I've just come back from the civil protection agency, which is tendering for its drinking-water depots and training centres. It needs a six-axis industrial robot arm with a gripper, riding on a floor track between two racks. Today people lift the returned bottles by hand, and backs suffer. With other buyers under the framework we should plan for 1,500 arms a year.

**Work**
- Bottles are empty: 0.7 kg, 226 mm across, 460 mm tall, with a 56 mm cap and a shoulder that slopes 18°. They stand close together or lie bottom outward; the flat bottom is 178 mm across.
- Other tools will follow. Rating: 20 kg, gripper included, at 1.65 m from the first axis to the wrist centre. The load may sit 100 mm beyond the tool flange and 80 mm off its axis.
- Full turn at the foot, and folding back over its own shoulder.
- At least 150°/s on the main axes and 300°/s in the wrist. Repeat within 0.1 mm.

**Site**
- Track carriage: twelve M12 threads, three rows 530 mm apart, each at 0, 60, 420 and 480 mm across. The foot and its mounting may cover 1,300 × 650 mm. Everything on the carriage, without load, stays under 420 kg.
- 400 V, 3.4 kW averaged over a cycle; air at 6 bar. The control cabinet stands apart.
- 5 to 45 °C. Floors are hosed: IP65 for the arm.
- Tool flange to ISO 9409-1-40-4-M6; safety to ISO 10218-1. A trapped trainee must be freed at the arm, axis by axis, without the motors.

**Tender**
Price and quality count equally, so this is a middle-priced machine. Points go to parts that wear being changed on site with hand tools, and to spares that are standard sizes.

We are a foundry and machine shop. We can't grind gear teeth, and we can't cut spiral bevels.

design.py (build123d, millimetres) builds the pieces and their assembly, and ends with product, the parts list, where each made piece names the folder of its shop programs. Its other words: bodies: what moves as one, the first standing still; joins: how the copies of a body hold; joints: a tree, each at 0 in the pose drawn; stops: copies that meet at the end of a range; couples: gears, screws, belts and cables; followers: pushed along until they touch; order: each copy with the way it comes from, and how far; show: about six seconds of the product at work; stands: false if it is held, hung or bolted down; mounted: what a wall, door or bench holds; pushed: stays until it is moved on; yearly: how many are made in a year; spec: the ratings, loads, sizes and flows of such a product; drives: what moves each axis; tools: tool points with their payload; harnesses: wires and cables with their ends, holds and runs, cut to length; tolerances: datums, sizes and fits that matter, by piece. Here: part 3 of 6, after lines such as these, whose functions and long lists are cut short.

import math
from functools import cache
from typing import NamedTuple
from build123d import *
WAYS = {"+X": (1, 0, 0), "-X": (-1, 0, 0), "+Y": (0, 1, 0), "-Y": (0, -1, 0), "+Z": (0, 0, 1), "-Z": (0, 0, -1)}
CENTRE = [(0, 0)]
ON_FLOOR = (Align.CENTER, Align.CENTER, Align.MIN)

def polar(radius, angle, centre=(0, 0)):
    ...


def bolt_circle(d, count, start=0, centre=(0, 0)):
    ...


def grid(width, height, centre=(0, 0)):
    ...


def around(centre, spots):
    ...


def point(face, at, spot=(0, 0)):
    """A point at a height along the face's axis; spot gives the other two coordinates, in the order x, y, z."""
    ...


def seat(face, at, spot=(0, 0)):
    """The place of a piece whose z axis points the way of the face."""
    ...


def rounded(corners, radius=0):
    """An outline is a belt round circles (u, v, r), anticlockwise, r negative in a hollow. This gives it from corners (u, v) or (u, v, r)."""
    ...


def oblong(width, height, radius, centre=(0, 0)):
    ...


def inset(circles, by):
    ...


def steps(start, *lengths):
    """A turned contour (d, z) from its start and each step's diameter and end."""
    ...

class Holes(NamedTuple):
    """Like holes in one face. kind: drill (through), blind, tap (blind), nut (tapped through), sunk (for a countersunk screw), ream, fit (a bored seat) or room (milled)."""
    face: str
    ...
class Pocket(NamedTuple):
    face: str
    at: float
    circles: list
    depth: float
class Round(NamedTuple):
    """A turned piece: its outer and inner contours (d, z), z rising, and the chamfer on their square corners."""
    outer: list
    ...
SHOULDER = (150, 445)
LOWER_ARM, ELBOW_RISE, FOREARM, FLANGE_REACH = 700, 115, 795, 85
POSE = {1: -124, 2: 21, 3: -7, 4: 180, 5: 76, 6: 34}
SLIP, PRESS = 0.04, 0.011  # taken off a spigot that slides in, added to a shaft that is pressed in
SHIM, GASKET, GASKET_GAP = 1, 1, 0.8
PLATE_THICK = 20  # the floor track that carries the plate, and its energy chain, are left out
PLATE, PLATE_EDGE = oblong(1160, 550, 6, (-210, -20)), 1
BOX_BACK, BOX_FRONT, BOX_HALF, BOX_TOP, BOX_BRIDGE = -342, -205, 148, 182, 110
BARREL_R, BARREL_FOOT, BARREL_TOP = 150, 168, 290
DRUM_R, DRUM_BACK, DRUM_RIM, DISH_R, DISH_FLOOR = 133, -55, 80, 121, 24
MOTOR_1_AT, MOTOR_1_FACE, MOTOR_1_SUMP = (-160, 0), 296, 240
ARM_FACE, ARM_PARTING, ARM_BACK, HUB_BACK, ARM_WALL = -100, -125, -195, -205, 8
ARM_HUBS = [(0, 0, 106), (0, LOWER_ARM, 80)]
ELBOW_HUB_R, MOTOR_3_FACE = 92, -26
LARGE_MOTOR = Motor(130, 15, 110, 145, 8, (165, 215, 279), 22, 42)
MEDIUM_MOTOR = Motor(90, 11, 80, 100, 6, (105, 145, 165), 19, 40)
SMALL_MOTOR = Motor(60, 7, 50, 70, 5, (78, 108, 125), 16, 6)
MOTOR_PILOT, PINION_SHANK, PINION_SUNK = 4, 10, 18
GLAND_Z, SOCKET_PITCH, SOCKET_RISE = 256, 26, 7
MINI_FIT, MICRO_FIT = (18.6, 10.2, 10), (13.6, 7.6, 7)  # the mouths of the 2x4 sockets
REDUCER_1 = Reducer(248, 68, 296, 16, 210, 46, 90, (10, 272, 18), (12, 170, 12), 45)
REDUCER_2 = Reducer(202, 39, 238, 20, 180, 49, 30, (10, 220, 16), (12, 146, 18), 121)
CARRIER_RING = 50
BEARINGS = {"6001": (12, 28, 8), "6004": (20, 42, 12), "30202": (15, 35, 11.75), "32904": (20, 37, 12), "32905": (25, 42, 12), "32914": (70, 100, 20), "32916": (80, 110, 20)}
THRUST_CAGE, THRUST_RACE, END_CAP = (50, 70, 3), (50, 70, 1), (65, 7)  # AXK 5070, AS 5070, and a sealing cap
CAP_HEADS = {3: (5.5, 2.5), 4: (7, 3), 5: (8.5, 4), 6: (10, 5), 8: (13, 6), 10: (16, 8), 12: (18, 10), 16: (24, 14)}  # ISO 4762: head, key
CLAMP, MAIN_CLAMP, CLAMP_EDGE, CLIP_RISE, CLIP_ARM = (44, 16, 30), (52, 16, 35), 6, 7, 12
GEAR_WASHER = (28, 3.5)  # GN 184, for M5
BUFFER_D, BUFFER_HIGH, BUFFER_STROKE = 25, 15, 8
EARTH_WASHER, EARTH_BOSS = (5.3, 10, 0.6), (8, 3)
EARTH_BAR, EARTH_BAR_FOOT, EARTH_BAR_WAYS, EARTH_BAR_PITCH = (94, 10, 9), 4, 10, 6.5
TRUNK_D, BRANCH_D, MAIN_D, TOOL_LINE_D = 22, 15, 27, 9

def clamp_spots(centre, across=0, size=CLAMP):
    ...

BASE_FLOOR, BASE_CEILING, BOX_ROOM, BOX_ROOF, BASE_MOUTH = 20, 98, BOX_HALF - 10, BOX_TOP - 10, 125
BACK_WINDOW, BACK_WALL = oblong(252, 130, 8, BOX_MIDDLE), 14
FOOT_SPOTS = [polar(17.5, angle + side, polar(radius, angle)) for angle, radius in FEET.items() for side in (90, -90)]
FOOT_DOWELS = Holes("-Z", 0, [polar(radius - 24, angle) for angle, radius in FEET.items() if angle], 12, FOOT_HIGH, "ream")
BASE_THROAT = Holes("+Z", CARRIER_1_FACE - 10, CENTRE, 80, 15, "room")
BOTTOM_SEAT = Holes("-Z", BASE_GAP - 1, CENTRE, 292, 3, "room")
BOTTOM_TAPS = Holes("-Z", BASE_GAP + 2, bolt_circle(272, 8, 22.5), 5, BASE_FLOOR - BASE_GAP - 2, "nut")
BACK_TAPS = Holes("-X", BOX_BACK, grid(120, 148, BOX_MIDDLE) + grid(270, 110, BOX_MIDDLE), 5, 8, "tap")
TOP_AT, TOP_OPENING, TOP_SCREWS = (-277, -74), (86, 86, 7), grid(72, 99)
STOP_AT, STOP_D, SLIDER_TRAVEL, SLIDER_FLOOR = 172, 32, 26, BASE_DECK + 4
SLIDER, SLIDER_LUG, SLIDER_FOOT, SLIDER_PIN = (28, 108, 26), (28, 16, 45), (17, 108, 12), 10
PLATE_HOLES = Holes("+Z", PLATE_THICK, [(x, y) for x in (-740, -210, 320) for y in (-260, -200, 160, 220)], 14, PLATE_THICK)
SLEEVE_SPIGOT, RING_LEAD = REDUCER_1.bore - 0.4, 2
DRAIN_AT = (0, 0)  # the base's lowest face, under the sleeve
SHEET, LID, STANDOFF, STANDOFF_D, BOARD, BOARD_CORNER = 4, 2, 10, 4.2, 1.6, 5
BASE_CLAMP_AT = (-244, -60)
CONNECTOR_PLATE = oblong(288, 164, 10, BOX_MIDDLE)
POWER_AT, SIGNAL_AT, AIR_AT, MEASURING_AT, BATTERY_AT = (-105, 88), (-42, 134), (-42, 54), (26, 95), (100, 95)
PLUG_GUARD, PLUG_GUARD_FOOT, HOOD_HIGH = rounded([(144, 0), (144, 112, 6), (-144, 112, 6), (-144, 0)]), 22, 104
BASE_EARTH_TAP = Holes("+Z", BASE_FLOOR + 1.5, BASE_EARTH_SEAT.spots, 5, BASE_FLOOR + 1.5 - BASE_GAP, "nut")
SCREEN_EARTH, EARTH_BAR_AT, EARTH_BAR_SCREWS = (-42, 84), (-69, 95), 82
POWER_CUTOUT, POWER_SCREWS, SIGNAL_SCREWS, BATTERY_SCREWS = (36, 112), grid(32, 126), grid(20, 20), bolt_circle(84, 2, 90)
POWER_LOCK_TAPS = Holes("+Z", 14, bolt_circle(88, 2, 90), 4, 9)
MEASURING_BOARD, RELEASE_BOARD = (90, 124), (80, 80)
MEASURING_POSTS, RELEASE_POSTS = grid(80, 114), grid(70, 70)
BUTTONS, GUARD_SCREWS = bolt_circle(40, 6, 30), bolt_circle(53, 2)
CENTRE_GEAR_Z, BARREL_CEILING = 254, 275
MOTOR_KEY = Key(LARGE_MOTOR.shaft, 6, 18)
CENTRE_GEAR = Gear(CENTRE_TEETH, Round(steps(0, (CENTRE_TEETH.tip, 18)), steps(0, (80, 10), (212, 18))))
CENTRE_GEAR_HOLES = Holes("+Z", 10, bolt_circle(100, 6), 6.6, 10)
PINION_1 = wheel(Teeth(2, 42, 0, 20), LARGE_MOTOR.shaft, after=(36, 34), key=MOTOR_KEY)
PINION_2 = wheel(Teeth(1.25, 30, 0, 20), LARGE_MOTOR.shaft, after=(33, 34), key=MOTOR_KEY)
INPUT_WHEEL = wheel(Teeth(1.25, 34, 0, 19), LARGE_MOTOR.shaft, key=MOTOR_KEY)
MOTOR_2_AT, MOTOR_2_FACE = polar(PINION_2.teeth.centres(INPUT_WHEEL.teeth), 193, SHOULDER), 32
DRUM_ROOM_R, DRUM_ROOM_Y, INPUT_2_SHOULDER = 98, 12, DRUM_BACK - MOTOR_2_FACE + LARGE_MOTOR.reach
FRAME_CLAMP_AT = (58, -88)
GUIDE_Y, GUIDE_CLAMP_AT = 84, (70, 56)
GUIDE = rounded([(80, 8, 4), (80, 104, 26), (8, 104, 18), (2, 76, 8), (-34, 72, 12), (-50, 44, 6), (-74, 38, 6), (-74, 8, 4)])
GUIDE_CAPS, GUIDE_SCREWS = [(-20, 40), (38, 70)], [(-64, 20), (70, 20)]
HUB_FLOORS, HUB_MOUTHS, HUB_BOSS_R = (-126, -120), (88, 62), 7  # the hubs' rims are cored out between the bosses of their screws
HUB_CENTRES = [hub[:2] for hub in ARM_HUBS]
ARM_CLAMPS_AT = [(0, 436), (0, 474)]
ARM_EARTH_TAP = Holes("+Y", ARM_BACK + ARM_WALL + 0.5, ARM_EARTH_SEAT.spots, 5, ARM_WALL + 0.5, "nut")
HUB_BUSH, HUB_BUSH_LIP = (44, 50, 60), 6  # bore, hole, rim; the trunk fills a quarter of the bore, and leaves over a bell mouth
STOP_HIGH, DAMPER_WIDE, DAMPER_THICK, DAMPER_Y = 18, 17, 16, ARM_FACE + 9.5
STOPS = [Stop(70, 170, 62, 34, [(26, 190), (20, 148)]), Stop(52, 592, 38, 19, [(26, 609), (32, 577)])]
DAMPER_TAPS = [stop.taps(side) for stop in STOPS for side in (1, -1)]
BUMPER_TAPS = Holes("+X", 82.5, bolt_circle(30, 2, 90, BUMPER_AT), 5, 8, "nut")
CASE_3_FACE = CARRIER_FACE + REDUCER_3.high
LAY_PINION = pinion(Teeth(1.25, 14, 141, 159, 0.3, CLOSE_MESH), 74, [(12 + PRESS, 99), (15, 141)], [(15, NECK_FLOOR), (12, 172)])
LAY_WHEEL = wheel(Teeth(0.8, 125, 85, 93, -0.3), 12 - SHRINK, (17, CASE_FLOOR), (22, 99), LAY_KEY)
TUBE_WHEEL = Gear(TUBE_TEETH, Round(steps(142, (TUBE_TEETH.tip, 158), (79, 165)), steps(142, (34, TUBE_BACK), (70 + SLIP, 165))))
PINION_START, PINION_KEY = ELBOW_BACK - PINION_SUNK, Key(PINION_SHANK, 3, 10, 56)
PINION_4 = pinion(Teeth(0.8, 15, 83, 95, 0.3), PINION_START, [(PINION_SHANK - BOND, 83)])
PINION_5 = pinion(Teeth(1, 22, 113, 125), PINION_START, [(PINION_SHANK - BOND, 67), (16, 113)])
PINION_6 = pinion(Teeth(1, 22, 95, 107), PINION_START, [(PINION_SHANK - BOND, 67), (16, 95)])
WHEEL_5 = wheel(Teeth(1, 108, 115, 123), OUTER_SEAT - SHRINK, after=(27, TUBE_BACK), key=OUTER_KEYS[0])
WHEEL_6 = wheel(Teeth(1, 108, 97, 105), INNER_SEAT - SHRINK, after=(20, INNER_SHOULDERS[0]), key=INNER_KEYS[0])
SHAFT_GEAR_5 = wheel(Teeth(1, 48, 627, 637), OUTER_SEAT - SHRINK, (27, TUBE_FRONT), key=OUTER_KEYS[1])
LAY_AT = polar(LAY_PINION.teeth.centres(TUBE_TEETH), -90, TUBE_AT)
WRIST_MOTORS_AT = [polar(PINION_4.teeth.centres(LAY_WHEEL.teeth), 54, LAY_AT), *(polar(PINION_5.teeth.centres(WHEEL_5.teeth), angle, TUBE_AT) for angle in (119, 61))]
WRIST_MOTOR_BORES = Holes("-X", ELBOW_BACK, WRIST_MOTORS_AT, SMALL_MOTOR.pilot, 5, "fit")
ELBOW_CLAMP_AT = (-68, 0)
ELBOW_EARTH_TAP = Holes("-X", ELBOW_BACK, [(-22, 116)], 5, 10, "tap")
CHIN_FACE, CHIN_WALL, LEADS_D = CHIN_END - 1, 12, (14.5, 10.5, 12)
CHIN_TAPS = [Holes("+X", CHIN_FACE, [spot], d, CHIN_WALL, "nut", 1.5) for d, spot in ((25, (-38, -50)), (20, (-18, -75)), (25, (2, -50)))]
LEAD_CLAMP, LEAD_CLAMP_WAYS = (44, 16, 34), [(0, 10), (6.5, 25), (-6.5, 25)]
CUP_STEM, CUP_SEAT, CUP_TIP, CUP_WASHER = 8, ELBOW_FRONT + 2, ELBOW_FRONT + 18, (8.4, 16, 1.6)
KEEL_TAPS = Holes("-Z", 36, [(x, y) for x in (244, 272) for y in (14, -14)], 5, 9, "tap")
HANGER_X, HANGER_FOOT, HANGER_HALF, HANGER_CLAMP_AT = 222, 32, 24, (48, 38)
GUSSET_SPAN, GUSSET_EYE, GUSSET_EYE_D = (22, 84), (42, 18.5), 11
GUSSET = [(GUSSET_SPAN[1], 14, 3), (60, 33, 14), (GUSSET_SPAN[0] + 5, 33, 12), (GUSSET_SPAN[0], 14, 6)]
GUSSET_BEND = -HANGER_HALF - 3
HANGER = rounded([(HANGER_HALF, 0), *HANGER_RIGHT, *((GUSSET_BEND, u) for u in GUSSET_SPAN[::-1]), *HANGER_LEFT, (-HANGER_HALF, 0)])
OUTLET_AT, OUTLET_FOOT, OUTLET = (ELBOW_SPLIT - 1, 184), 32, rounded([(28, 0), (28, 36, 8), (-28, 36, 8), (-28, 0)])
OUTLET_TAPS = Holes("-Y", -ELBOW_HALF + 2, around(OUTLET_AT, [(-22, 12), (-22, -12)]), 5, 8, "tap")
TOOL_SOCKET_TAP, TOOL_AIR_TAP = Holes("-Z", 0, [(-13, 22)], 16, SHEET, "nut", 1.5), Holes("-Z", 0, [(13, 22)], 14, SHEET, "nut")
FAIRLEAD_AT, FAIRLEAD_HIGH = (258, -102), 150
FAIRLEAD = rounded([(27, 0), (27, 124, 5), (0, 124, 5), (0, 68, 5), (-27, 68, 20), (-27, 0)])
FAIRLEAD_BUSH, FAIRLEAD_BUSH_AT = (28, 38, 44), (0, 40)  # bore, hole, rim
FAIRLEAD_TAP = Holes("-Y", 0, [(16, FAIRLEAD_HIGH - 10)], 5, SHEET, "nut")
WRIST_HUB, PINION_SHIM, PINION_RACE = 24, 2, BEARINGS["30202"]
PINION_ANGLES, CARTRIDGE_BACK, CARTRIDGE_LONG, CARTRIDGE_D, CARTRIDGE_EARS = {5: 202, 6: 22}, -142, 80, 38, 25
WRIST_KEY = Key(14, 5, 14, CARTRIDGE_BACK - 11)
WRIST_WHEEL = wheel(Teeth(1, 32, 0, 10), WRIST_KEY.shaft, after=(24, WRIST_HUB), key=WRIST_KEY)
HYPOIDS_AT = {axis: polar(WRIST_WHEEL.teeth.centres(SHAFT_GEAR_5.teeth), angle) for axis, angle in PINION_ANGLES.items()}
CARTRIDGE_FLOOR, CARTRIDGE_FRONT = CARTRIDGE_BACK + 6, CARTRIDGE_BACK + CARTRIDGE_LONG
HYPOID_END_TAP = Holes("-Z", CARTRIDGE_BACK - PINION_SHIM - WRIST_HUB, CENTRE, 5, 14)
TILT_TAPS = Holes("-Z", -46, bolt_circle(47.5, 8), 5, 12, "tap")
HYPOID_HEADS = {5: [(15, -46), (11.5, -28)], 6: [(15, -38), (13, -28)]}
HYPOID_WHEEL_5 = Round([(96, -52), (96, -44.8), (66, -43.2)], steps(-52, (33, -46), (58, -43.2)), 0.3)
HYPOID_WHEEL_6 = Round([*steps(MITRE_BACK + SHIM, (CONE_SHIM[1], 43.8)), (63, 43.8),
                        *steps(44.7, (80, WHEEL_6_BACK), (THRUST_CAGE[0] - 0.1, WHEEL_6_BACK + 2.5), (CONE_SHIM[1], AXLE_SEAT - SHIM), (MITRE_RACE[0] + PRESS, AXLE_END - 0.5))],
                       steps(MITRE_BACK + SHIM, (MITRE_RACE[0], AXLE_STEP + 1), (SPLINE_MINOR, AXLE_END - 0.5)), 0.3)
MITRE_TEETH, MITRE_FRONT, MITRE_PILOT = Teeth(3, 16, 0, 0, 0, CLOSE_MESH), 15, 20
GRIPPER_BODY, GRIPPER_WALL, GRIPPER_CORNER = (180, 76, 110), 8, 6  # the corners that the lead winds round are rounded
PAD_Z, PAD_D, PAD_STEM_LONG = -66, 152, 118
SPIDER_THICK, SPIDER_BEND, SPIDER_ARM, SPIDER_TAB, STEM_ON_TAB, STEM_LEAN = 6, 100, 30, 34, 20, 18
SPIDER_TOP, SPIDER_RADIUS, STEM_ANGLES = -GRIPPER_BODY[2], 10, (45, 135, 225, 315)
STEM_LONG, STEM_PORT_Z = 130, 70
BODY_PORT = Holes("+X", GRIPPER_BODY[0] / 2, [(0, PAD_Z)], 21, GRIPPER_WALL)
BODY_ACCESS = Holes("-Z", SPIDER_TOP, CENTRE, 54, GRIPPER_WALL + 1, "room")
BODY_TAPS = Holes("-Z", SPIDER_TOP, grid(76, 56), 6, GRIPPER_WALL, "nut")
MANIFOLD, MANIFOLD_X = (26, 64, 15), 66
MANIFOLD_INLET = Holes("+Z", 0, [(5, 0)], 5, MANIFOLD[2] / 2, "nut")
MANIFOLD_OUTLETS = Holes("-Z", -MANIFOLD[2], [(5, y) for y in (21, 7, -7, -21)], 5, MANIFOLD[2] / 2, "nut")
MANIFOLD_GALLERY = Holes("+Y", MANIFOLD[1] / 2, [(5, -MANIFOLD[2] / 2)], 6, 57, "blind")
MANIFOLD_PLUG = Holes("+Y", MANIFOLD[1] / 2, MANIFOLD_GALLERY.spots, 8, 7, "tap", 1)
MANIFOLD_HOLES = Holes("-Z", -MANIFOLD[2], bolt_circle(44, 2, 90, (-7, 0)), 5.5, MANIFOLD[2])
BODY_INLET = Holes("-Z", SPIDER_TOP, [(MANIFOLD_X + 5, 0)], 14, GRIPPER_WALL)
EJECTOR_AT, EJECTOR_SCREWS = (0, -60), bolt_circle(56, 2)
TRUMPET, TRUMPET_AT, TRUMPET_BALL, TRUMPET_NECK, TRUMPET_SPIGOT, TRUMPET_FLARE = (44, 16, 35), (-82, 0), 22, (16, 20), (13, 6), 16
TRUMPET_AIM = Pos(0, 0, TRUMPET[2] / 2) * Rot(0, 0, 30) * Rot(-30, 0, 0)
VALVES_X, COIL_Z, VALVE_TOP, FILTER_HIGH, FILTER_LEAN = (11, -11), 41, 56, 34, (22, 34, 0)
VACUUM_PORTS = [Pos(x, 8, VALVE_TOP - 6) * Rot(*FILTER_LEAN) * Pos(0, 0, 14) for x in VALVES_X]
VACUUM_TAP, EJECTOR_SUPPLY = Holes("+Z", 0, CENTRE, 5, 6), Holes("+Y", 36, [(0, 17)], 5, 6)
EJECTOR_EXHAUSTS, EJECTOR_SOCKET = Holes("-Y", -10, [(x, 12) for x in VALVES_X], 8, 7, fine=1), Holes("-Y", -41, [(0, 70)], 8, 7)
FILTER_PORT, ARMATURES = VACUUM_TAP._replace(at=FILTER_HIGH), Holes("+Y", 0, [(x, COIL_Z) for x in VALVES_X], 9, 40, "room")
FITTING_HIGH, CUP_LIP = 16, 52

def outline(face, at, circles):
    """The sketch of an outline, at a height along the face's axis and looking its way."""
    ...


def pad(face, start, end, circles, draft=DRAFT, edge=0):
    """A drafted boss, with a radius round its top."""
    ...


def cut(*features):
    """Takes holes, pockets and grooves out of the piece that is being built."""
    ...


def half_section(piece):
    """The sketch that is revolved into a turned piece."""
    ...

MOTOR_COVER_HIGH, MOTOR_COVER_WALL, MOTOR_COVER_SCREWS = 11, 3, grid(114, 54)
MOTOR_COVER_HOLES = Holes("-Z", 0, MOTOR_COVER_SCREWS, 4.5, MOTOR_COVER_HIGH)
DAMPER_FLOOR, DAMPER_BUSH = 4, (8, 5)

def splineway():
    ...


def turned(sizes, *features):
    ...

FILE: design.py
def make_vacuum_manifold():
    with BuildPart() as manifold:
        Box(*MANIFOLD, align=(Align.CENTER, Align.CENTER, Align.MAX))
        cut(MANIFOLD_GALLERY, MANIFOLD_PLUG, MANIFOLD_INLET, MANIFOLD_OUTLETS, MANIFOLD_HOLES)
    return manifold.part


# ---------------------------------------------------------------- sheet and boards
class Blank(NamedTuple):
    """A flat piece: outline, thickness, cut holes and tapped holes as (d, spots), and windows."""
    circles: list
    thick: float
    holes: list
    taps: list = []
    windows: list = []


def half_ring(outer, inner, gap=0.1, corner=2):
    """The outline of the half on the +x side."""
    x = gap + corner
    return [(x, inner + corner, corner), (0, 0, -inner), (x, -inner - corner, corner), (x, corner - outer, corner), (0, 0, outer), (x, outer - corner, corner)]


CARRIAGE_BLANK = Blank(PLATE, PLATE_THICK, [(PLATE_HOLES.d, PLATE_HOLES.spots)], [(16, FOOT_SPOTS)])
BOTTOM_BLANK = Blank([(0, 0, BOTTOM_SEAT.d / 2 - 1)], SHEET, [(5.5, BOTTOM_TAPS.spots)], [(14, [DRAIN_AT])])
CONNECTOR_BLANK = Blank(CONNECTOR_PLATE, SHEET, [(5.5, BACK_TAPS.spots), (20, [SIGNAL_AT]), (STANDOFF_D, around(MEASURING_AT, MEASURING_POSTS))],
                        [(4, around(POWER_AT, POWER_SCREWS) + around(BATTERY_AT, BATTERY_SCREWS)), (3, around(SIGNAL_AT, SIGNAL_SCREWS)), (5, [SCREEN_EARTH, *bolt_circle(EARTH_BAR_SCREWS, 2, 90, EARTH_BAR_AT)]), (14, [AIR_AT])], [oblong(*POWER_CUTOUT, 2, POWER_AT)])
PLUG_GUARD_BLANK, PLUG_GUARD_FEET = Blank(PLUG_GUARD, LID, []), [(y, BOX_TOP - z) for y, z in BACK_TAPS.spots[:2]]
TOP_BLANK = Blank(oblong(112, 112, 10), LID, [(5.5, TOP_SCREWS), (5.5, BUTTONS), (STANDOFF_D, RELEASE_POSTS), (3.4, GUARD_SCREWS)])
BOTTOM_GASKET = Blank(BOTTOM_BLANK.circles, GASKET, BOTTOM_BLANK.holes, windows=[[(0, 0, BASE_MOUTH)]])
CONNECTOR_GASKET = Blank(CONNECTOR_PLATE, GASKET, CONNECTOR_BLANK.holes[:1], windows=[BACK_WINDOW])
TOP_GASKET = Blank(TOP_BLANK.circles, GASKET, TOP_BLANK.holes[:1], windows=[oblong(*TOP_OPENING)])
MOTOR_GASKET = Blank(LARGE_MOTOR.section, GASKET, [(MOTOR_COVER_HOLES.d, MOTOR_COVER_SCREWS)])
GLAND_SCREWS, GLAND_WINDOW = grid(56, 28), (44, 20, 4)
GLAND_BLANK = Blank(oblong(68, 40, 6), SHEET, [(4.5, GLAND_SCREWS)])
GLAND_TAPS = Holes("+Z", SHEET, bolt_circle(SOCKET_PITCH, 2), 16, SHEET, "nut", 1.5)
GLAND_GASKET = Blank(GLAND_BLANK.circles, GASKET, GLAND_BLANK.holes, windows=[oblong(*GLAND_WINDOW)])
HUB_BLANKS = [Blank(half_ring(hub[2] - 2.5, HUB_BUSH[1] / 2), SHEET, [(5.5, bolt_circle(hub[2] + mouth, 6, -60)[:3])]) for hub, mouth in zip(ARM_HUBS, HUB_MOUTHS)]  # two halves close round the harness
GUIDE_BLANK = Blank(GUIDE, SHEET, [(6.6, GUIDE_SCREWS)], [(4, clamp_spots(GUIDE_CLAMP_AT, 90)), (25, GUIDE_CAPS)])
HANGER_BLANK = Blank(HANGER, SHEET, [], [(4, clamp_spots(HANGER_CLAMP_AT))])
HANGER_FEET = [(y, x - HANGER_X) for x, y in KEEL_TAPS.spots[:2]]
FAIRLEAD_BLANK = Blank(FAIRLEAD, SHEET, [(5.5, [(x - FAIRLEAD_AT[0], y - FAIRLEAD_AT[1]) for x, y in KEEL_TAPS.spots[2:]]), (FAIRLEAD_BUSH[1], [FAIRLEAD_BUSH_AT])])
OUTLET_BLANK, OUTLET_FEET = Blank(OUTLET, SHEET, []), [(OUTLET_AT[1] - z, OUTLET_AT[0] - x) for x, z in OUTLET_TAPS.spots]
SPIDER_HALF = [(35, -88, 8), (35, -35 - SPIDER_ARM / math.sqrt(2), 3), *(polar(SPIDER_ARM / 2, -45 + side, polar(SPIDER_BEND, -45)) for side in (-90, 90)),
               (38 + SPIDER_ARM / math.sqrt(2), -38, 3), (90, -38, GRIPPER_CORNER), (90, 38, GRIPPER_CORNER), (38 + SPIDER_ARM / math.sqrt(2), 38, 3),
               *(polar(SPIDER_ARM / 2, 45 + side, polar(SPIDER_BEND, 45)) for side in (-90, 90)), (64 - SPIDER_ARM / math.sqrt(2), 64, 3)]
SPIDER_BLANK = Blank(rounded(SPIDER_HALF + [(-x, *rest) for x, *rest in SPIDER_HALF[::-1]]), SPIDER_THICK, [(BODY_ACCESS.d, CENTRE), (6.6, BODY_TAPS.spots), (BODY_INLET.d, BODY_INLET.spots)],
                     [(5, [*around((MANIFOLD_X, 0), MANIFOLD_HOLES.spots), *around(EJECTOR_AT, EJECTOR_SCREWS)]), (4, clamp_spots(TRUMPET_AT, 90, TRUMPET))])


def flat(blank):
    with BuildPart() as part:
        with BuildSketch():
            add(outline("+Z", 0, blank.circles))
            for window in blank.windows:
                add(outline("+Z", 0, window), mode=Mode.SUBTRACT)
            for d, spots in blank.holes + blank.taps:
                with Locations(*spots):
                    Circle(d / 2, mode=Mode.SUBTRACT)
        extrude(amount=blank.thick)
    return part.part


def angle_bracket(blank, foot_long, foot_spots, foot_hole=5.5):
    """The blank with a foot bent up along its edge y = 0, at an inner radius of one thickness."""
    t, right, left = blank.thick, blank.circles[0][0], blank.circles[-1][0]
    with BuildPart() as bracket:
        add(flat(blank))
        split(bisect_by=Plane.XZ.offset(-3 * t), keep=Keep.BOTTOM)
        extrude(outline("+X", left, rounded([(0, 0, 2 * t), (3 * t, 0), (3 * t, t), (t, t, t), (t, foot_long), (0, foot_long)])), right - left)
        cut(Holes("-Y", 0, foot_spots, foot_hole, t))
    return bracket.part


def make_carriage_plate():
    with BuildPart() as plate:
        add(flat(CARRIAGE_BLANK._replace(holes=[*CARRIAGE_BLANK.holes, (FOOT_DOWELS.d, FOOT_DOWELS.spots)])))
        chamfer([edge for side in plate.faces().filter_by(Plane.XY) for edge in side.outer_wire().edges()], PLATE_EDGE)
    return plate.part


def make_bottom_cover():
    return flat(BOTTOM_BLANK)


def make_connector_plate():
    return flat(CONNECTOR_BLANK)


def make_plug_guard():
    return angle_bracket(PLUG_GUARD_BLANK, PLUG_GUARD_FOOT, PLUG_GUARD_FEET)


def make_button_plate():
    return flat(TOP_BLANK)


def make_bottom_gasket():
    return flat(BOTTOM_GASKET)


def make_connector_gasket():
    return flat(CONNECTOR_GASKET)


def make_button_gasket():
    return flat(TOP_GASKET)


def make_motor_cover_gasket():
    return flat(MOTOR_GASKET)


def make_gland_plate():
    return flat(GLAND_BLANK._replace(taps=[(GLAND_TAPS.d, GLAND_TAPS.spots)]))


def make_gland_gasket():
    return flat(GLAND_GASKET)


def make_shoulder_hub_cover():
    return flat(HUB_BLANKS[0])


def make_elbow_hub_cover():
    return flat(HUB_BLANKS[1])


def make_frame_bracket():
    return flat(GUIDE_BLANK)


def make_elbow_bracket():
    root = outline("-X", GUSSET_BEND, oblong(GUSSET_SPAN[1] - GUSSET_SPAN[0], SHEET, 0, (sum(GUSSET_SPAN) / 2, SHEET / 2)))
    with BuildPart() as bracket:
        add(angle_bracket(HANGER_BLANK, HANGER_FOOT, HANGER_FEET))
        revolve(root, Axis((GUSSET_BEND, 0, -SHEET), (0, -1, 0)), 90)
        extrude(outline("-X", GUSSET_BEND - SHEET, rounded([*((u, -v, r) for u, v, r in GUSSET[::-1]), *((u, -SHEET) for u in GUSSET_SPAN[::-1])])), SHEET)
        cut(Holes("-X", GUSSET_BEND - 2 * SHEET, [(GUSSET_EYE[0], -GUSSET_EYE[1])], GUSSET_EYE_D, SHEET))
    return bracket.part


def make_lead_bracket():
    return angle_bracket(FAIRLEAD_BLANK, FAIRLEAD_HIGH, FAIRLEAD_TAP.spots, FAIRLEAD_TAP.d)


def make_socket_bracket():
    with BuildPart() as bracket:
        add(angle_bracket(OUTLET_BLANK, OUTLET_FOOT, OUTLET_FEET))
        cut(TOOL_SOCKET_TAP, TOOL_AIR_TAP)
    return bracket.part


def spider_tab(angle):
    """The underside of an arm where its bend ends; x runs outward along the tab."""
    return Rot(0, 0, angle) * Pos(SPIDER_BEND, 0, -SPIDER_RADIUS) * Rot(0, STEM_LEAN, 0) * Pos(0, 0, SPIDER_RADIUS)


SPIDER_TAB_BLANK = Blank(rounded([(0, -SPIDER_ARM / 2), (SPIDER_TAB, -SPIDER_ARM / 2, 10), (SPIDER_TAB, SPIDER_ARM / 2, 10), (0, SPIDER_ARM / 2)]), SPIDER_THICK, [(8.5, [(STEM_ON_TAB, 0)])])


def make_gripper_spider():
    root = outline("+X", SPIDER_BEND, oblong(SPIDER_ARM, SPIDER_THICK, 0, (0, SPIDER_THICK / 2)))
    bend = Solid.revolve(root, STEM_LEAN, Axis((SPIDER_BEND, 0, -SPIDER_RADIUS), (0, 1, 0)))
    with BuildPart() as spider:
        add(flat(SPIDER_BLANK))
        for angle in STEM_ANGLES:
            add([bend.rotate(Axis.Z, angle), flat(SPIDER_TAB_BLANK).moved(spider_tab(angle))])
    return spider.part


def make_measurement_board():
    return flat(Blank(oblong(*MEASURING_BOARD, BOARD_CORNER), BOARD, [(3.2, MEASURING_POSTS)]))


def make_brake_release_board():
    return flat(Blank(oblong(*RELEASE_BOARD, BOARD_CORNER), BOARD, [(3.2, RELEASE_POSTS)]))


# ---------------------------------------------------------------- bought parts
def rod(d, start, end, spot=(0, 0), face="+Z", mode=Mode.ADD):
    extrude(outline(face, start, [(*spot, d / 2)]), end - start, mode=mode)


def hexagon(flats, start, end, mode=Mode.ADD):
    extrude(outline("+Z", start, rounded(bolt_circle(flats / math.cos(math.radians(30)), 6))), end - start, mode=mode)


def block(x, y, z, mode=Mode.ADD):
    extrude(outline("+Z", min(z), oblong(abs(x[1] - x[0]), abs(y[1] - y[0]), 0, (sum(x) / 2, sum(y) / 2))), abs(z[1] - z[0]), mode=mode)


def shank(d, length):
    lead = min(0.12 * d, 0.6)
    return [(d - 2 * lead, -length), (d, lead - length)]


def screw(contour, key, socket):
    with BuildPart() as part:
        revolve(half_section(Round(contour, edge=0.1)), Axis.Z)
        hexagon(key, contour[-1][1] - socket, contour[-1][1], Mode.SUBTRACT)
    return part.part


@cache
def cap_screw(d, length):
    head, key = CAP_HEADS[d]
    return screw([*shank(d, length), (d, 0), (head, 0), (head, 0.9 * d), (head - 0.18 * d, d)], key, 0.55 * d)


@cache
def button_screw(d, length):
    return screw([*shank(d, length), (d, 0), (1.9 * d, 0), (1.9 * d, 0.1 * d), (1.6 * d, 0.3 * d), (0.8 * d, 0.55 * d)], 0.6 * d, 0.35 * d)


@cache
def countersunk_screw(d, length):
    return screw([*shank(d, length), (d, -0.62 * d), (2.24 * d, 0)], 0.6 * d, 0.44 * d)


def make_cup_nut():
    with BuildPart() as nut:
        hexagon(13, 0, 6.8)
        revolve(half_section(Round([(13, 0), (15.2, 0.6), (15.2, 6.2), (13, 6.8)], steps(0, (CUP_STEM, 6.8)))), Axis.Z, mode=Mode.INTERSECT)
    return nut.part


def make_shoulder_screw():
    return screw([*shank(8, 13), (8, 0), *steps(0, (SLIDER_PIN - SLIP, 16), (16, 23))], 5, 4)


@cache
def ring(bore, outside, width):
    return turned(Round(steps(0, (outside, width)), steps(0, (bore, width)), min(0.3, width / 10, (outside - bore) / 10)))


def inner_ring(name):
    bore, outside, width = BEARINGS[name]
    return ring(bore, round(bore + 0.32 * (outside - bore), 1), width)


def outer_ring(name):
    """The outer ring with the rolling elements and their cage."""
    bore, outside, width = BEARINGS[name]
    race, land = (round(bore + share * (outside - bore), 1) + 0.1 for share in (0.32, 0.72))
    return turned(Round(steps(0, (outside, width)), steps(0, (land, 0.7), (race, width - 0.7), (land, width)), 0.3))


def make_gear_end_washer(thread=5):
    d, thick = GEAR_WASHER
    return turned(Round(steps(0, (d, thick)), [(1.1 * thread, 0), (1.1 * thread, thick - 0.57 * thread), (2.24 * thread, thick)], 0.3))


@cache
def lip_seal(bore, outside, width):
    with BuildPart() as seal:
        revolve(half_section(Round(steps(0, (outside, width)), [(bore + 1.5, 0), (bore, 0.6 * width), (bore, 0.8 * width), (bore + 1, width)], 0.3)), Axis.Z)
        wall = min(3, (outside - bore) / 3)
        add(ring(bore + wall + 0.5, outside - wall, width).moved(Pos(0, 0, 1.5)), mode=Mode.SUBTRACT)
    return seal.part


@cache
def o_ring(bore, cord):
    with BuildPart() as seal:
        Torus((bore + cord) / 2, cord / 2)
    return seal.part


def face_ring(spigot):
    return o_ring(spigot + 1, 2)


def o_ring_groove(spigot, middle=0.8):
    revolve(outline("+Y", 0, oblong(3, 1.6, 0, (spigot / 2 + 1.4, middle))), Axis.Z, mode=Mode.SUBTRACT)


@cache
def dowel(d, length):
    return turned(Round(steps(0, (d, length)), edge=0.6))


def diamond_pin(d, length):
    """A pin with a press-fit shank, whose head is relieved along x, where the other dowel stands."""
    with BuildPart() as pin:
        add(turned(Round(steps(0, (d + PRESS, length / 2), (d, length)), edge=0.6)))
        relief = outline("+Z", length / 2, [(0, 0, d)]) - outline("+Z", length / 2, rounded([(0.4 * d, 0), (0, 0.7 * d), (-0.4 * d, 0), (0, -0.7 * d)]))
        extrude(relief, length, mode=Mode.SUBTRACT)
    return pin.part


def key_bar(key):
    with BuildPart() as bar:
        extrude(outline("+X", 0, key._replace(at=0).slot.circles), key.width)
    return bar.part

def socket_mouth(motor):
    """Where the two sockets of a motor open, and the way their plugs come out."""
    if motor == LARGE_MOTOR:
        return (-20, GLAND_Z), "+Y"
    return (motor.square / 2 + SOCKET_RISE, 60 if motor == SMALL_MOTOR else 124), "+Z" if motor == SMALL_MOTOR else "-Z"


def side_sockets(motor):
    (y, z), face = socket_mouth(motor)
    out = WAYS[face][2]
    block((-20, 20), (y - SOCKET_RISE - 3, y), (z - out * 16, z))
    block((-22, 24), (y - SOCKET_RISE, y + SOCKET_RISE), (z - out * 16, z))
    for x, (wide, high, deep) in ((-SOCKET_PITCH / 2, MICRO_FIT), (SOCKET_PITCH / 2, MINI_FIT)):
        block((x - wide / 2, x + wide / 2), (y - high / 2, y + high / 2), (z - out * deep, z), Mode.SUBTRACT)


@cache
def motor_stator(motor):
    with BuildPart() as stator:
        extrude(outline("+Z", 0, oblong(motor.square, motor.square, motor.square / 5 if motor == LARGE_MOTOR else motor.screw)), motor.flange)
        extrude(outline("+Z", motor.flange, motor.section), motor.ends[0] - motor.flange)
        with Locations((0, 0, motor.ends[0] / 2 + motor.flange / 2)), PolarLocations(motor.square / 2, 4):
            Box(3, 0.36 * motor.square, motor.ends[0] - 3 * motor.flange, mode=Mode.SUBTRACT)
        rod(motor.pilot - SLIP, -MOTOR_PILOT, 0)
        o_ring_groove(motor.pilot)
        rod(motor.shaft + 3.1, -MOTOR_PILOT, motor.ends[0], mode=Mode.SUBTRACT)
        rod(0.56 * motor.square + 1, 20, motor.ends[0] - 8, mode=Mode.SUBTRACT)
        cut(Holes("+Z", motor.flange, motor.spots(), 1.1 * motor.screw, motor.flange))
        if motor == SMALL_MOTOR:
            side_sockets(motor)
    return stator.part


@cache
def motor_brake(motor):
    start, end = motor.ends[:2]
    with BuildPart() as brake:
        extrude(outline("+Z", start, motor.section), end - start)
        rod(motor.shaft + 3.1, start, end, mode=Mode.SUBTRACT)
        rod(0.6 * motor.square + 2, start, start + 7, mode=Mode.SUBTRACT)
        if motor == MEDIUM_MOTOR:
            side_sockets(motor)
    return brake.part


BOX_TAPS = Holes("+Z", LARGE_MOTOR.ends[2], MOTOR_COVER_SCREWS, 4, 10)
ROTOR_END_TAP = Holes("-Z", 0.5 - LARGE_MOTOR.reach, CENTRE, 5, 14)
BOX_PAD = Holes("+Y", LARGE_MOTOR.square / 2 + 1, around((0, GLAND_Z), GLAND_SCREWS), 4, 8.5)


@cache
def motor_resolver(motor):
    """The resolver in its housing; on the large motor this is the terminal box too."""
    start, end = motor.ends[1:]
    with BuildPart() as resolver:
        extrude(outline("+Z", start, motor.section), end - start)
        chamfer(resolver.faces().sort_by(Axis.Z)[0].edges(), 0.8)
        if motor == LARGE_MOTOR:
            extrude(outline("+Z", start + 4, inset(motor.section, 4)), end - start, mode=Mode.SUBTRACT)
            extrude(outline("+Y", BOX_PAD.at, [(x, GLAND_Z + z, r) for x, z, r in GLAND_BLANK.circles]), -10)
            for spot in MOTOR_COVER_SCREWS:
                rod(12, start + 1, end, spot)
            rod(52, start, start + 22)
            block((-24, 24), (-36, -20), (start + 1, GLAND_Z + 8))
            for x in (-SOCKET_PITCH / 2, SOCKET_PITCH / 2):
                cut(Pocket("+Y", -20, oblong(*MINI_FIT[:2], 0, (x, GLAND_Z)), MINI_FIT[2]))
            cut(BOX_TAPS, BOX_PAD, Pocket("+Y", BOX_PAD.at, oblong(*GLAND_WINDOW, (0, GLAND_Z)), 10))
        rod(motor.shaft + 9, start, start + 14, mode=Mode.SUBTRACT)
    return resolver.part


@cache
def motor_rotor(motor):
    with BuildPart() as rotor:
        rod(motor.shaft + 3, -min(motor.reach, 8), motor.ends[1] + 2)
        rod(0.56 * motor.square, 22, motor.ends[0] - 10)
        rod(0.6 * motor.square, motor.ends[0] + 0.3, motor.ends[0] + 6.7)
        rod(motor.shaft + 8, motor.ends[1] + 2, motor.ends[1] + 12)
        if motor == SMALL_MOTOR:
            rod(PINION_SHANK, -motor.reach, PINION_SUNK, mode=Mode.SUBTRACT)
            block((0, PINION_KEY.roof), (-PINION_KEY.width / 2, PINION_KEY.width / 2), (-motor.reach, PINION_SUNK), Mode.SUBTRACT)
        else:
            key = MOTOR_KEY._replace(shaft=motor.shaft, at=12 - motor.reach)
            rod(motor.shaft + PRESS * (motor == LARGE_MOTOR), 0.5 - motor.reach, 0)
            add(key_bar(key).moved(key.place))
        if motor == LARGE_MOTOR:
            cut(ROTOR_END_TAP)
    return rotor.part


def reducer_case(unit):
    contour = steps(-unit.deep, (unit.spigot - 2 * SLIP, 0), (unit.flange, unit.thick), (unit.spigot - 2, unit.high - 8))
    races = steps(-unit.deep, (unit.carrier + 0.1, -6), (unit.carrier - 11.9, 12), (unit.carrier + 0.1, unit.high - 8))
    with BuildPart() as case:
        revolve(half_section(Round(contour, races)), Axis.Z)
        o_ring_groove(unit.spigot)
        cut(Holes("+Z", unit.thick, unit.case_spots(), 1.1 * unit.case_screws[0], unit.thick))
    return case.part


def carrier_taps(unit):
    return Holes("+Z", unit.high, unit.carrier_spots(), unit.carrier_screws[0], 22)


def reducer_carrier(unit):
    contour = steps(-unit.deep, (unit.carrier, -6.05), (unit.carrier - 12, 12.05), (unit.carrier, unit.high - 7), (unit.carrier - 2 * SLIP, unit.high))
    bore = [*steps(-unit.deep, (unit.bore + 0.1, 14), (unit.bore + 12, 24), (unit.bore + 0.1, unit.high - 2.5)), (unit.bore + RING_LEAD, unit.high)]
    with BuildPart() as carrier:
        add(turned(Round(contour, bore), carrier_taps(unit)))
        if unit != REDUCER_1:
            o_ring_groove(CARRIER_RING, unit.high - 0.8)
    return carrier.part


INPUT_1_TAPS = Holes("-Z", BARREL_FOOT - CENTRE_GEAR_Z, CENTRE_GEAR_HOLES.spots, 6, 13)
INPUT_2_TAP = Holes("-Z", INPUT_2_SHOULDER - INPUT_WHEEL.teeth.end + 0.5, CENTRE, 5, 14)


def reducer_input(unit):
    sun = [(unit.bore, 14.1), (unit.bore + 10, 23.9)]
    stub = INPUT_2_SHOULDER
    with BuildPart() as shaft:
        if unit == REDUCER_1:
            top = INPUT_1_TAPS.at
            add(turned(Round(steps(top - 8, (80 - SLIP, top), (120, top + 15), *sun), steps(top - 8, (70, 23.9))), INPUT_1_TAPS))
        elif unit == REDUCER_2:
            key = MOTOR_KEY._replace(at=stub - 9.2)
            add([turned(Round(steps(INPUT_2_TAP.at, (LARGE_MOTOR.shaft + PRESS, stub), *sun)), INPUT_2_TAP), key_bar(key).moved(key.place)])
        else:
            key = MOTOR_KEY._replace(shaft=MEDIUM_MOTOR.shaft)
            add(turned(Round(steps(-32, *sun)), Holes("-Z", -32, CENTRE, key.shaft, 34, "fit")))
            block((0, key.roof), (-3, 3), (-32, 2), Mode.SUBTRACT)
    return shaft.part


@cache
def hypoid_pinion(axis):
    journal, _, wide = PINION_RACE
    contour = steps(HYPOID_END_TAP.at, (WRIST_KEY.shaft + PRESS, CARTRIDGE_BACK - 1.5), (journal + PRESS, CARTRIDGE_BACK + wide + 1), (journal - 0.5, CARTRIDGE_FRONT - wide),
                    (journal + PRESS, CARTRIDGE_FRONT + SHIM), (21, CARTRIDGE_FRONT + 4), HYPOID_HEADS[axis][0])
    with BuildPart() as shaft:
        revolve(half_section(Round([*contour, HYPOID_HEADS[axis][1]], edge=0.3)), Axis.Z)
        cut(WRIST_KEY.slot, HYPOID_END_TAP)
    return shaft.part


def make_hypoid_wheel_5():
    with BuildPart() as crown:
        revolve(half_section(HYPOID_WHEEL_5), Axis.Z)
        with Locations(*TILT_TAPS.places(6)):
            CounterSinkHole(2.75, 5.6, 7, 90)
    return crown.part


def make_hypoid_wheel_6():
    with BuildPart() as crown:
        revolve(half_section(HYPOID_WHEEL_6), Axis.Z)
        splineway()
    return crown.part


@cache
def gland(thread, bore, high, deep=8):
    with BuildPart() as part:
        revolve(half_section(Round([(thread, -deep), (thread, 5), (thread + 3, 5), (thread + 3, high - 3), (thread, high)], steps(-deep, (bore, high)), 0.3)), Axis.Z)
        hexagon(thread + 4, 0, 4)
        rod(bore, 0, 4, mode=Mode.SUBTRACT)
    return part.part


@cache
def cable_clamp(bore, size=CLAMP):
    """A two-part block clamp on z = 0; the cable runs along y."""
    with BuildPart() as clamp:
        Box(*size, align=ON_FLOOR)
        fillet(clamp.edges().filter_by(Axis.Z), 4)
        cut(Holes("+Y", size[1] / 2, [(0, size[2] / 2)], bore, size[1]), Holes("+Z", size[2], clamp_spots((0, 0), 0, size), 4.5, size[2]))
    return clamp.part


def make_lead_clamp():
    """A stacked block clamp on z = 0; the three leads run along y."""
    with BuildPart() as clamp:
        extrude(outline("+Z", 0, oblong(*LEAD_CLAMP[:2], 4)), LEAD_CLAMP[2])
        cut(*(Holes("+Y", LEAD_CLAMP[1] / 2, [spot], d, LEAD_CLAMP[1]) for spot, d in zip(LEAD_CLAMP_WAYS, LEADS_D)))
        cut(Holes("+Z", LEAD_CLAMP[2], clamp_spots((0, 0)), 4.5, LEAD_CLAMP[2]))
    return clamp.part


def make_lead_bush():
    bore, hole, rim = FAIRLEAD_BUSH
    outside = [(d / 2, z) for d, z in steps(-3, (hole + 0.1, SHEET), (rim, SHEET + 5))]
    with BuildPart() as bush:
        revolve(outline("+Y", 0, rounded([*outside, (bore / 2, SHEET + 5, 7), (bore / 2, -3, 4.5)])), Axis.Z)
    return bush.part


def make_lead_holder():
    """A block clamp round a slit ball, whose neck carries the trumpet."""
    with BuildPart() as holder:
        add(cable_clamp(TOOL_LINE_D, TRUMPET))
        add([TRUMPET_AIM * Solid.make_sphere(TRUMPET_BALL / 2), TRUMPET_AIM * pad("+Y", 0, TRUMPET_NECK[1], [(0, 0, TRUMPET_NECK[0] / 2)], 0)])
        add(TRUMPET_AIM * pad("+Y", -TRUMPET_BALL, TRUMPET_BALL, [(0, 0, TOOL_LINE_D / 2)], 0), mode=Mode.SUBTRACT)
        add(TRUMPET_AIM * pad("+Y", TRUMPET_NECK[1] - TRUMPET_SPIGOT[1], TRUMPET_NECK[1], [(0, 0, TRUMPET_SPIGOT[0] / 2)], 0), mode=Mode.SUBTRACT)
    return holder.part


def make_lead_trumpet():
    throat, (neck, start) = TOOL_LINE_D / 2 + 0.5, TRUMPET_NECK
    rim, mouth = throat + TRUMPET_FLARE + 3, start + TRUMPET_FLARE + 1
    spigot, foot = (TRUMPET_SPIGOT[0] + 0.1) / 2, start - TRUMPET_SPIGOT[1]
    with BuildPart() as trumpet:
        revolve(outline("+Z", 0, rounded([(throat, foot), (spigot, foot), (spigot, start), (neck / 2, start), (neck / 2, mouth - 4, TRUMPET_FLARE - 4),
                                          (rim, mouth - 4, 1.5), (rim, mouth, 2), (throat, mouth, TRUMPET_FLARE)])), Axis.Y)
    return trumpet.part


def make_line_clip():
    """A P-clip with its screw at the origin; the line runs along y."""
    with BuildPart() as clip:
        block((-6, CLIP_ARM), (-6, 6), (0, SHEET))
        rod(2 * CLIP_RISE - 0.4, -6, 6, (CLIP_ARM, CLIP_RISE), "+Y")
        cut(Holes("+Y", 6, [(CLIP_ARM, CLIP_RISE)], TOOL_LINE_D, 12), Holes("+Z", SHEET, CENTRE, 5.5, SHEET))
    return clip.part


def make_damper_bush():
    d, high = DAMPER_BUSH
    return turned(Round(steps(0, (d, DAMPER_FLOOR), (10, high)), steps(0, (5.5, high)), 0.2))


def make_stop_buffer():
    return turned(Round(steps(-12, (8, 0), (BUFFER_D, BUFFER_HIGH)), edge=1))


def make_hub_bush():
    bore, hole, rim = HUB_BUSH
    groove = [(d / 2, z) for d, z in steps(-HUB_BUSH_LIP, (rim, 0), (hole - 0.2, SHEET + 0.2), (rim, SHEET + HUB_BUSH_LIP))]
    with BuildPart() as bush:
        revolve(outline("+Y", 0, rounded([*groove, *((bore / 2, z, HUB_BUSH_LIP) for z in (SHEET + HUB_BUSH_LIP, -HUB_BUSH_LIP))])), Axis.Z)
    return bush.part


def make_oil_plug():
    return screw([*shank(14, 10), (14, 0), (22, 0), (22, 5)], 6, 6)


def make_flush_plug():
    return screw([*shank(10, 8), (10, 0)], 5, 4)


def make_small_plug():
    return screw([*shank(8, 5), (8, 0), (12, 0), (12, 2)], 5, 4)


def make_drain_plug():
    with BuildPart() as plug:
        hexagon(17, 0, 3)
        rod(14, -SHEET, 0)
        rod(4, -SHEET, 3, mode=Mode.SUBTRACT)
    return plug.part


def make_end_cap():
    d, high = END_CAP
    return turned(Round(steps(0, (d, high))), Holes("-Z", 0, CENTRE, d - 4, high - 1.5, "room"))


def make_earth_bar():
    long, wide, high = EARTH_BAR
    ways = [EARTH_BAR_PITCH * (k - (EARTH_BAR_WAYS - 1) / 2) for k in range(EARTH_BAR_WAYS)]
    with BuildPart() as bar:
        Box(long, wide, EARTH_BAR_FOOT, align=ON_FLOOR)
        Box(EARTH_BAR_SCREWS - 14, wide, high, align=ON_FLOOR)
        cut(Holes("+Z", EARTH_BAR_FOOT, bolt_circle(EARTH_BAR_SCREWS, 2), 5.5, EARTH_BAR_FOOT), Holes("+Z", high, [(x, 0) for x in ways], 4.5, high - 1, "room"))
        for x in ways:
            rod(5, wide / 2, wide / 2 + 3, (x, high / 2), "+Y")
    return bar.part


def make_tool_socket():
    with BuildPart() as socket:
        add(turned(Round(steps(-20, (13, -8), (TOOL_SOCKET_TAP.d, 14)))))
        hexagon(19, 0, 5)
        cut(Holes("+Z", 14, CENTRE, 12, 9, "room"))
        rod(8, 5, 14)
    return socket.part


def make_oil_coupling():
    with BuildPart() as coupling:
        add(turned(Round(steps(-10, (14, 8), (17, 26), (21, 52), (19, 66)), edge=1)))
        hexagon(19, 0, 8)
    return coupling.part


def make_blanking_cap():
    return turned(Round([(25, -6), (25, 0), (56, 0), (56, 14), (50, 19), (16, 19), (16, 21)]))


def make_power_socket():
    with BuildPart() as socket:
        extrude(outline("+Z", 0, oblong(44, 138, 4)), 4)
        extrude(outline("+Z", 4, oblong(42, 116, 4)), 22)
        extrude(outline("-Z", 0, oblong(POWER_CUTOUT[0] - 2, POWER_CUTOUT[1] - 2, 2)), 16)
        cut(Pocket("+Z", 26, oblong(34, 104, 2), 12), Holes("+Z", 4, POWER_SCREWS, 4.5, 4), POWER_LOCK_TAPS)
    return socket.part


def make_power_plug():
    with BuildPart() as plug:
        add([pad("+Z", 26, HOOD_HIGH, oblong(52, 124, 8), 1, 6), pad("+Z", 26, 34, oblong(56, 128, 9), 1, 1.5)])
        extrude(outline("-Z", 26, oblong(33.6, 103.6, 2)), 11)
        cut(Holes("+Z", HOOD_HIGH, POWER_LOCK_TAPS.spots, 8, HOOD_HIGH - 24, "room"), Holes("+Z", 24, POWER_LOCK_TAPS.spots, 4.5, 10))
    return plug.part


def make_signal_socket():
    with BuildPart() as socket:
        extrude(outline("+Z", 0, oblong(27, 27, 3)), 3)
        add(turned(Round(steps(-14, (19, 0), (21, 22)))))
        cut(Holes("+Z", 22, CENTRE, 17, 14), Holes("+Z", 3, SIGNAL_SCREWS, 3.4, 3))
    return socket.part


def make_air_bulkhead():
    with BuildPart() as union:
        add(turned(Round(steps(-20, (12, -8), (14, 18)))))
        hexagon(19, 0, 5)
        rod(4, -20, 18, mode=Mode.SUBTRACT)
    return union.part


def make_battery():
    with BuildPart() as battery:
        extrude(outline("+Z", 0, oblong(20, 96, 5)), 4)
        add(pad("+Z", 0, 36, oblong(36, 68, 8), 0, 5))
        cut(Holes("+Z", 4, BATTERY_SCREWS, 4.5, 4))
    return battery.part


def make_air_fitting():
    with BuildPart() as fitting:
        add(turned(Round(steps(-4, (5, 0), (8, FITTING_HIGH - 2), (9, FITTING_HIGH)), edge=0.3)))
        hexagon(8.5, 0, 5)
        rod(2.5, -4, FITTING_HIGH, mode=Mode.SUBTRACT)
    return fitting.part


def make_cup_holder():
    with BuildPart() as holder:
        add(turned(Round(steps(-9, (8, 0), (12, 14), (20, 20)))))
        hexagon(19, 0, 7)
        rod(4, -9, 20, mode=Mode.SUBTRACT)
    return holder.part


def make_suction_cup():
    bellows = [(30, 20), (42, 27), (42, 29), (32, 35), (52, CUP_LIP)]
    return turned(Round(bellows, [(4, 20), (4, 23), (28, 23), (37, 28), (27, 35), (49, CUP_LIP)], 0.3))


def make_suction_pad():
    with BuildPart() as disc:
        add(turned(Round([(126, 8), (PAD_D - 4, 22), (PAD_D, 27)], [(22, 8), (22, 15), (116, 15), (PAD_D - 5, 27)])))
        cut(Holes("+Z", 15, bolt_circle(72, 8, 10), 7, 7))
    return disc.part


def make_pad_plate():
    with BuildPart() as plate:
        add(turned(Round(steps(-13, (12, 0), (126, 8), (22, 15.5)), steps(-13, (6, 15.5)))))
        for spot in bolt_circle(72, 8, 10):
            rod(7, 8, 15.5, spot)
    return plate.part


def make_ejector():
    """The nozzle block on its foot, with a valve for the cups and one for the pad."""
    with BuildPart() as ejector:
        extrude(outline("+Z", 0, [(*spot, 7) for spot in EJECTOR_SCREWS]), SHEET)
        extrude(outline("+X", 0, rounded([(EJECTOR_EXHAUSTS.at, 0, 1), (20, 0, 1), (20, 11), (EJECTOR_SUPPLY.at, 11, 1), (EJECTOR_SUPPLY.at, 24, 1), (EJECTOR_EXHAUSTS.at, 24)], 4)), 22, both=True)
        for x, port in zip(VALVES_X, VACUUM_PORTS):
            add(pad("+Y", 0, EJECTOR_SUPPLY.at - 1, oblong(20, 34, 5, (x, VALVE_TOP - 17)), 0, 3))
            rod(ARMATURES.d, -ARMATURES.depth, 0, (x, COIL_Z), "+Y")
            add([pad("+Z", VALVE_TOP, VALVE_TOP + 8, [(x, 26, 4)], 0, 1.5), port * pad("-Z", 0, -16, [(0, 0, 4.5)], 0)])
            add(port * pad("-Z", 0, -VACUUM_TAP.depth, [(0, 0, VACUUM_TAP.d / 2)], 0), mode=Mode.SUBTRACT)
        cut(Holes("+Z", SHEET, EJECTOR_SCREWS, 5.5, SHEET), EJECTOR_SUPPLY, EJECTOR_EXHAUSTS)
    return ejector.part


def make_ejector_solenoids():
    """Each valve's pilot head, round coil and nut, and the terminal hood over both."""
    coil = Round([*steps(14, (14, 19), (21, 44), (15, 49)), (9, 54)], edge=1.5)
    with BuildPart() as coils:
        add(pad("+Z", COIL_Z + 4, 80, oblong(36, 18, 6, (0, EJECTOR_SOCKET.at + 9)), 0, 4))
        for x in VALVES_X:
            add([pad("-Y", 0, -16, oblong(19, 29, 6, (x, COIL_Z)), 0, 2), seat("-Y", 0, (x, COIL_Z)) * turned(coil)])
        cut(EJECTOR_SOCKET, ARMATURES)
    return coils.part


def make_silencer():
    ribs = [step for z in range(9, 26, 4) for step in ((17, z), (15, z + 1))]
    with BuildPart() as silencer:
        add(turned(Round([*steps(-6, (EJECTOR_EXHAUSTS.d, 5), *ribs), (9, 31)], edge=0.3)))
        hexagon(12, 0, 5)
    return silencer.part


def make_vacuum_filter():
    with BuildPart() as bowl:
        add(turned(Round([*steps(-4, (VACUUM_TAP.d, 0), (9, 9), (17, 17), (15, 22)), (11, FILTER_HIGH)], edge=0.6), FILTER_PORT))
        hexagon(10, 0, 5)
    return bowl.part


def make_bottle_cap():
    return turned(Round(steps(46, (56, 82)), edge=2), Holes("-Z", 46, CENTRE, 52, 34, "room"))


def make_bottle():
    """z = 0 where the cups touch its shoulder."""
    slope = lambda r: (r, (CUP_AT.X - r) * math.tan(math.radians(STEM_LEAN)))
    waist = lambda z: [(113, z - 12, 4), (108, z - 6, 4), (108, z + 6, 4), (113, z + 12, 4)]
    side = [(113, -378, 24), *waist(-290), *waist(-215), *waist(-110), (113, -48, 20), (*slope(96), 6), (*slope(26), 10), (26, 80)]
    with BuildPart() as bottle:
        revolve(outline("+Y", 0, rounded([(0, -378), *side, (0, 80)])), Axis.Z)
        revolve(outline("+Y", 0, rounded([(0, -375), (105, -375, 22), (105, -48, 10), (92, -12), (23, 10), (23, 80), (0, 80)])), Axis.Z, mode=Mode.SUBTRACT)
    return bottle.part


# ---------------------------------------------------------------- places
def in_mesh(place, sizes, mate_place, mate):
    """The gear's place, turned about its axis until its teeth lie in the gaps of its mate."""
    bearing = lambda a, b: math.degrees(math.atan2(*tuple((a.inverse() * b).position)[1::-1]))
    same_way = round(Plane(place).z_dir.dot(Plane(mate_place).z_dir))
    phase = same_way * bearing(mate_place, place) * mate.teeth.count / 360 % 1
    return place * Rot(0, 0, bearing(place, mate_place) + (phase + 0.5) * 360 / sizes.teeth.count)


def facing(other, place):
    """The place, turned about z until x points at the other."""
    return Plane(place.position, x_dir=other.position - place.position, z_dir=Plane(place).z_dir).location


def lift(z):
    return Pos(0, 0, z)


def on(place, spots, z=0):
    return [place * Pos(*spot, z) for spot in spots]


FLIP = Rot(180, 0, 0)
BASE = lift(PLATE_THICK) * Rot(0, 0, 180 - POSE[1])
FRAME = BASE * Rot(0, 0, POSE[1])
LOWER = FRAME * Pos(point("Y", 0, SHOULDER)) * Rot(0, POSE[2], 0)
ELBOW = LOWER * lift(LOWER_ARM) * Rot(0, POSE[3], 0)
TUBE = ELBOW * lift(ELBOW_RISE)
WRIST = TUBE * Pos(FOREARM, 0, 0)
TILT = WRIST * Rot(0, POSE[5], 0)
SHAFTS, CROSS, SPINDLE = TUBE * seat("+X", 0), TILT * seat("+Y", 0), TILT * seat("+X", 0)
FLANGE = SPINDLE * Rot(0, 0, -POSE[6])
GRIPPER = FLANGE * lift(FLANGE_REACH) * FLIP

BACK_IN = BASE * seat("+X", BOX_BACK - GASKET_GAP)
BACK_OUT = BACK_IN * lift(-SHEET)
PLUG_GUARD_PLACE = BACK_OUT * Pos(0, BOX_TOP) * Rot(90, 0, 180)
BOARD_SEAT, TOP_LID = BACK_OUT * Pos(*MEASURING_AT), BASE * seat("+Z", BOX_TOP + GASKET_GAP, TOP_AT)
BOTTOM_LID, SLEEVE, SLIDER_PLACE = BASE * lift(BOTTOM_TAPS.at - GASKET_GAP), BASE * lift(BASE_THROAT.at), BASE * Pos(-STOP_AT, 0, SLIDER_FLOOR)
EARTHS = [BASE * BASE_EARTH_TAP.places()[0] * Rot(0, 0, 180), LOWER * ARM_EARTH_TAP.places()[0], ELBOW * ELBOW_EARTH_TAP.places()[0] * Rot(0, 0, 180), BACK_IN * Pos(*SCREEN_EARTH) * Rot(0, 0, 90)]
EARTH_BAR_PLACE = BACK_IN * Pos(*EARTH_BAR_AT, EARTH_WASHER[2]) * Rot(0, 0, -90)
EARTH_BAR_FEET = on(EARTH_BAR_PLACE, bolt_circle(EARTH_BAR_SCREWS, 2), -EARTH_WASHER[2])
POWER, SIGNAL = (BACK_OUT * Pos(*at) * FLIP for at in (POWER_AT, SIGNAL_AT))
GEARBOXES = [FRAME * seat("-Z", BARREL_FOOT), FRAME * seat("-Y", DRUM_BACK, SHOULDER), ELBOW * seat("-Y", CASE_3_FACE)]
CARRIERS = [BASE * seat("-Z", BARREL_FOOT), LOWER * seat("-Y", DRUM_BACK), LOWER * seat("-Y", CASE_3_FACE, HUB_CENTRES[1])]
MOTORS = [FRAME * seat("+Z", MOTOR_1_FACE, MOTOR_1_AT), FRAME * seat("+Y", MOTOR_2_FACE, MOTOR_2_AT) * Rot(0, 0, 90), ELBOW * seat("+Y", MOTOR_3_FACE) * Rot(0, 0, 90),
          *(ELBOW * place * Rot(0, 0, turn) for place, turn in zip(WRIST_MOTOR_BORES.places(), (90, 0, 0)))]
CENTRE_GEAR_PLACE, LAYSHAFT = FRAME * lift(CENTRE_GEAR_Z), in_mesh(ELBOW * seat("+X", 0, LAY_AT), LAY_PINION, SHAFTS, TUBE_WHEEL)
ROTORS = [in_mesh(MOTORS[0], PINION_1, CENTRE_GEAR_PLACE, CENTRE_GEAR), in_mesh(MOTORS[1], PINION_2, GEARBOXES[1], INPUT_WHEEL), ELBOW * seat("+Y", MOTOR_3_FACE)]
PINIONS = [in_mesh(ELBOW * seat("+X", 0, at), *mesh) for at, mesh in zip(WRIST_MOTORS_AT, ((PINION_4, LAYSHAFT, LAY_WHEEL), (PINION_5, SHAFTS, WHEEL_5), (PINION_6, SHAFTS, WHEEL_6)))]
CARTRIDGES = [WRIST * seat("+X", CARTRIDGE_BACK, at) * Rot(0, 0, PINION_ANGLES[axis]) for axis, at in HYPOIDS_AT.items()]
HYPOIDS = [in_mesh(WRIST * seat("+X", 0, at), WRIST_WHEEL, SHAFTS, SHAFT_GEAR_5) for at in HYPOIDS_AT.values()]
DRIVEN_MITRE = FLANGE * FLIP
AXLE = CROSS * Rot(0, 0, 180 + 180 / MITRE_TEETH.count - POSE[6])
HUB_COVERS = [LOWER * seat("-Y", HUB_BACK, at) for at in HUB_CENTRES]
GUIDE_PLACE = FRAME * Pos(0, GUIDE_Y, BARREL_TOP) * Plane((0, 0, 0), x_dir=(-1, 0, 0), z_dir=(0, 1, 0)).location
HANGER_PLACE = ELBOW * Plane((HANGER_X, 0, KEEL_TAPS.at), x_dir=(0, -1, 0), z_dir=(1, 0, 0)).location
FAIRLEAD_PLACE = ELBOW * Pos(*FAIRLEAD_AT, KEEL_TAPS.at - SHEET)
OUTLET_PLACE = ELBOW * Plane(point("Y", OUTLET_TAPS.at, OUTLET_AT), x_dir=(0, 0, -1), z_dir=(-1, 0, 0)).location
TOOL_SOCKET, AIR_UNIONS = OUTLET_PLACE * TOOL_SOCKET_TAP.places()[0], [BACK_OUT * Pos(*AIR_AT) * FLIP, OUTLET_PLACE * TOOL_AIR_TAP.places()[0]]
BASE_CLAMP = BASE * Pos(*BASE_CLAMP_AT, BASE_FLOOR) * Rot(0, 0, -90)
BRANCH_CLAMP = GUIDE_PLACE * Pos(*GUIDE_CLAMP_AT) * Rot(0, 180, 90)
TRUNK_CLAMPS = [FRAME * seat("+Z", BARREL_TOP, FRAME_CLAMP_AT) * Rot(0, 0, 180), *(LOWER * seat("+Y", ARM_BACK + ARM_WALL, at) * Rot(0, 0, 180) for at in ARM_CLAMPS_AT),
                HANGER_PLACE * Pos(*HANGER_CLAMP_AT) * Rot(0, 180, 0)]
LEAD_CLAMP_PLACE = ELBOW * seat("+Y", MOTOR_3_FACE, ELBOW_CLAMP_AT) * Rot(0, 0, 180)
GLAND_PLATES = [motor * seat("+Y", BOX_PAD.at + GASKET_GAP, (0, GLAND_Z)) for motor in MOTORS[:2]]
MOTOR_GLANDS = [plate * place for plate in GLAND_PLATES for place in GLAND_TAPS.places()]
CHIN_GLANDS = [ELBOW * place for taps in CHIN_TAPS for place in taps.places()]
DAMPER_PLACES = [[LOWER * seat(face, side * stop.seat, (DAMPER_Y, stop.z)) for face, side in (("+X", 1), ("-X", -1))] for stop in STOPS]
DAMPER_SCREWS = [LOWER * place for taps in (*DAMPER_TAPS, BUMPER_TAPS) for place in taps.places()]
SPIDER = GRIPPER * lift(SPIDER_TOP - SPIDER_THICK)
STEM_SEAT = Pos(STEM_ON_TAB, 0, 0) * Rot(0, 180, 0)
STEMS = [SPIDER * spider_tab(angle) * STEM_SEAT for angle in STEM_ANGLES]
CUP_AT = (spider_tab(0) * STEM_SEAT * lift(STEM_LONG + CUP_LIP)).position
PAD = GRIPPER * BODY_PORT.places()[0]
